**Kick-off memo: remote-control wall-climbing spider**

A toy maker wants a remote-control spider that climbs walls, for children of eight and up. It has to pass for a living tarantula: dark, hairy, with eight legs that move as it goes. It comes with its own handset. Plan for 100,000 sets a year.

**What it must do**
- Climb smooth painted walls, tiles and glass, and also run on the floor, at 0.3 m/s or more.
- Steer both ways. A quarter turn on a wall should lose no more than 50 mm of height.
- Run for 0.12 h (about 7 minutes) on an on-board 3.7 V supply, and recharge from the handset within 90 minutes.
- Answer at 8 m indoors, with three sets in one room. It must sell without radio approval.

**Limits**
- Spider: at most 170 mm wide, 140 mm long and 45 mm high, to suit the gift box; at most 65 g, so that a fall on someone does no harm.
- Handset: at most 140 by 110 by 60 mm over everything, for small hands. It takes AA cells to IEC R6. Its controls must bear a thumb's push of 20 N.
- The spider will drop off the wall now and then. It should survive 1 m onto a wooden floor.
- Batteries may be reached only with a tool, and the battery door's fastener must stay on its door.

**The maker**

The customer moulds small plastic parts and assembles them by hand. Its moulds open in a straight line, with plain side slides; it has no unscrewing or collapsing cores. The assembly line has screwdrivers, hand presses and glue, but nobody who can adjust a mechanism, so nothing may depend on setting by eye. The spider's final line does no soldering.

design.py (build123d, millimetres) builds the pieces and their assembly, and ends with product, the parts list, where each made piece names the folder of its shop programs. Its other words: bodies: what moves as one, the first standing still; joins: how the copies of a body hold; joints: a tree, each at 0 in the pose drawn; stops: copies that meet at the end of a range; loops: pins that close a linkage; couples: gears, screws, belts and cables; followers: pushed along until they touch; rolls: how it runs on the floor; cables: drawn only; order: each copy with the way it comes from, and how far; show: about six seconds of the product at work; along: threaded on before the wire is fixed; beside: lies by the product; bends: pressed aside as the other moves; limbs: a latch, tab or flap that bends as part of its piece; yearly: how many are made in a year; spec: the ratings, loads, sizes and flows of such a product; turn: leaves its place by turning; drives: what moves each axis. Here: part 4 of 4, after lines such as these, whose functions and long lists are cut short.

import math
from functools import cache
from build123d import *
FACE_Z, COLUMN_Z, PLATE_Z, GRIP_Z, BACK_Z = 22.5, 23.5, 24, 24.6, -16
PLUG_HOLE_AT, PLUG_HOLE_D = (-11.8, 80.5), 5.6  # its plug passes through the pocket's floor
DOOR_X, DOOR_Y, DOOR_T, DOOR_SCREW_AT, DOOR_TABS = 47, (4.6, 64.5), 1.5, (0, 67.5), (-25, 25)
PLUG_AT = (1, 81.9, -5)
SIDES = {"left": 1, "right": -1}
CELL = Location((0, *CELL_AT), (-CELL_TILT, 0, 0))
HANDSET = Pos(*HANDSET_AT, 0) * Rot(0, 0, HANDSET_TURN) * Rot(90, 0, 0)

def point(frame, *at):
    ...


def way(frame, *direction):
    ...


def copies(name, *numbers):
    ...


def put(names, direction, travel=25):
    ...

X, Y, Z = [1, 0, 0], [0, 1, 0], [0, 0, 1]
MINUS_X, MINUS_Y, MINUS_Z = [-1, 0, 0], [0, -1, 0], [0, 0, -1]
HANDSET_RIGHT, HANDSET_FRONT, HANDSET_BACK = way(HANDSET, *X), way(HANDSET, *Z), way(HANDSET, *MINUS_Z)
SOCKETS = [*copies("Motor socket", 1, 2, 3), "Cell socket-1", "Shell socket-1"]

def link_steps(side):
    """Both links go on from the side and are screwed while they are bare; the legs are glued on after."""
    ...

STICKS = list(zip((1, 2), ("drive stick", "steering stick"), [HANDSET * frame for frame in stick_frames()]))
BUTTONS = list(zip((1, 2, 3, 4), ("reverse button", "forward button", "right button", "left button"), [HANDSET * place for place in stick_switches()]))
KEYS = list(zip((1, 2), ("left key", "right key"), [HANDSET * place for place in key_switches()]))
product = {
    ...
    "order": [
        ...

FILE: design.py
        {"group": "fan", "steps": [{"put": ["Fan housing-1"]}, put(["Fan motor-1", "Fan motor shaft-1"], Z, 30), put(["Impeller-1"], MINUS_Z)]},
        put(["@fan"], Z),
        put(copies("Fan screw", 1, 2), MINUS_Z),
        *[step for side in SIDES for step in link_steps(side)],
        {"group": "receiver board", "steps": [{"put": ["Spider board-1"]}, put(["Mode switch-1", "Mode lever-1"], Y), put(["Charge socket-1"], Y), put(SOCKETS, MINUS_Y)]},
        put(["@receiver board"], Y),
        put(copies("Spider board screw", 1, 2), Y),
        put(copies("Motor plug", 1, 2, 3), MINUS_Y, 6),
        {"group": "cell", "steps": [{"put": ["Lithium cell-1"]}, put(["Cell tape-1"], way(CELL, *Y))]},
        {"put": ["@cell"], "path": [way(CELL, 0, -0.5, 0), way(CELL, 0, 0, 30)]},
        put(["Cell plug-1", "Shell plug-1"], MINUS_Y, 8),  # the shell is held beside the chassis while its loom is plugged in
        {"group": "shell", "steps": [{"put": ["Shell-1"]}, {"put": copies("Eye", 1, 2), "path": [[0, 7, 0], [0, 0, -25]]}, put(["Receiver-1"], MINUS_Z, 40)]},
        put(["@shell"], Z, 45),
        put(copies("Shell screw", 1, 2), MINUS_Z),
        {"group": "handset", "steps": [
            {"put": ["Handset rear-1"]},
            put(["Door insert-1"], HANDSET_BACK),
            put(copies("Bridge contact", 1, 2, 3, 4, 5) + copies("End contact", 1, 2), HANDSET_BACK),
            {"group": "transmitter board", "steps": [
                {"put": ["Handset board-1"]},
                *[put([f"Push switch-{n}", f"Push button-{n}"], HANDSET_FRONT) for n, _, _ in BUTTONS],
                *[put([f"Key switch-{n}", f"Key button-{n}"], HANDSET_FRONT) for n, _, _ in KEYS],
                put(["Channel switch-1", "Channel lever-1"], HANDSET_FRONT),
                put(["Power switch-1", "Power lever-1"], HANDSET_FRONT),
                put([*copies("Emitter", 1, 2, 3), "Status lamp-1"], HANDSET_FRONT),
                put(copies("Stick cradle", 1, 2) + copies("Switch knob", 1, 2), HANDSET_FRONT),
                *[put([name], HANDSET_FRONT) for name in copies("Trim key", 1, 2)],
                put(copies("Cradle screw", 1, 2), HANDSET_BACK),
            ]},
            {  # the charging lead is on the board already; its plug is fed through the pocket's floor before the board is laid in
                "put": ["Charge plug-1"], "turn": {"at": point(HANDSET, PLUG_AT[0] - 7, *PLUG_AT[1:]), "axis": Z, "angle": 90},
                "path": [way(HANDSET, PLUG_HOLE_AT[0] - PLUG_AT[0] + 7, 0, 0), way(HANDSET, 0, PLUG_HOLE_AT[1] - PLUG_AT[1], 0), way(HANDSET, 0, 0, 40)],
            },
            put(["@transmitter board"], HANDSET_FRONT),
            put(copies("Handset board screw", 1, 2, 3, 4), HANDSET_FRONT),
            *[step for n, name, frame in STICKS for step in ({"group": name, "steps": [{"put": [f"Stick-{n}"]}, put([f"Centring spring-{n}"], way(frame, *X))]}, put([f"@{name}"], HANDSET_FRONT))],
            put(["Emitter hood-1"], Z),
            put(["Handset front-1"], HANDSET_FRONT, 45),
            put(copies("Housing screw", 1, 2, 3, 4), HANDSET_BACK),
            put(["Lead cover-1"], Z),
            put(copies("AA cell", 1, 2, 3, 4, 5, 6), HANDSET_BACK),
            {"group": "door", "steps": [{"put": ["Battery door-1"]}, put(["Door screw-1"], HANDSET_BACK), put(["Door clip-1"], way(HANDSET, *MINUS_X))]},
            {"put": ["@door"], "turn": {"at": point(HANDSET, 0, DOOR_Y[0], BACK_Z + DOOR_T), "axis": HANDSET_RIGHT, "angle": -12}, "path": [way(HANDSET, 0, 1.55, -0.33), way(HANDSET, 0, 0, -20)]},
        ]},
        put(["@handset"], Z),
    ],
    "show": [
        {"move": {"mode lever": 2, "power knob": -2}, "seconds": 0.4},
        {"light": True, "move": {"fan": 1440, "drive stick": 25}, "seconds": 0.8},
        {"move": {"roll": 130, "fan": 7200}, "seconds": 2.4, "steady": True},
        {"move": {"drive stick": -25, "fan": 8400}, "seconds": 0.5, "steady": True},
        {"move": {"roll": 0, "fan": 14160}, "seconds": 2.4, "steady": True},
        {"move": {"drive stick": 0, "steering stick": 25, "fan": 15360}, "seconds": 0.5, "steady": True},
    ],
    "spec": {"grams": 316, "volts": 3.7, "run_hours": 0.12},
}
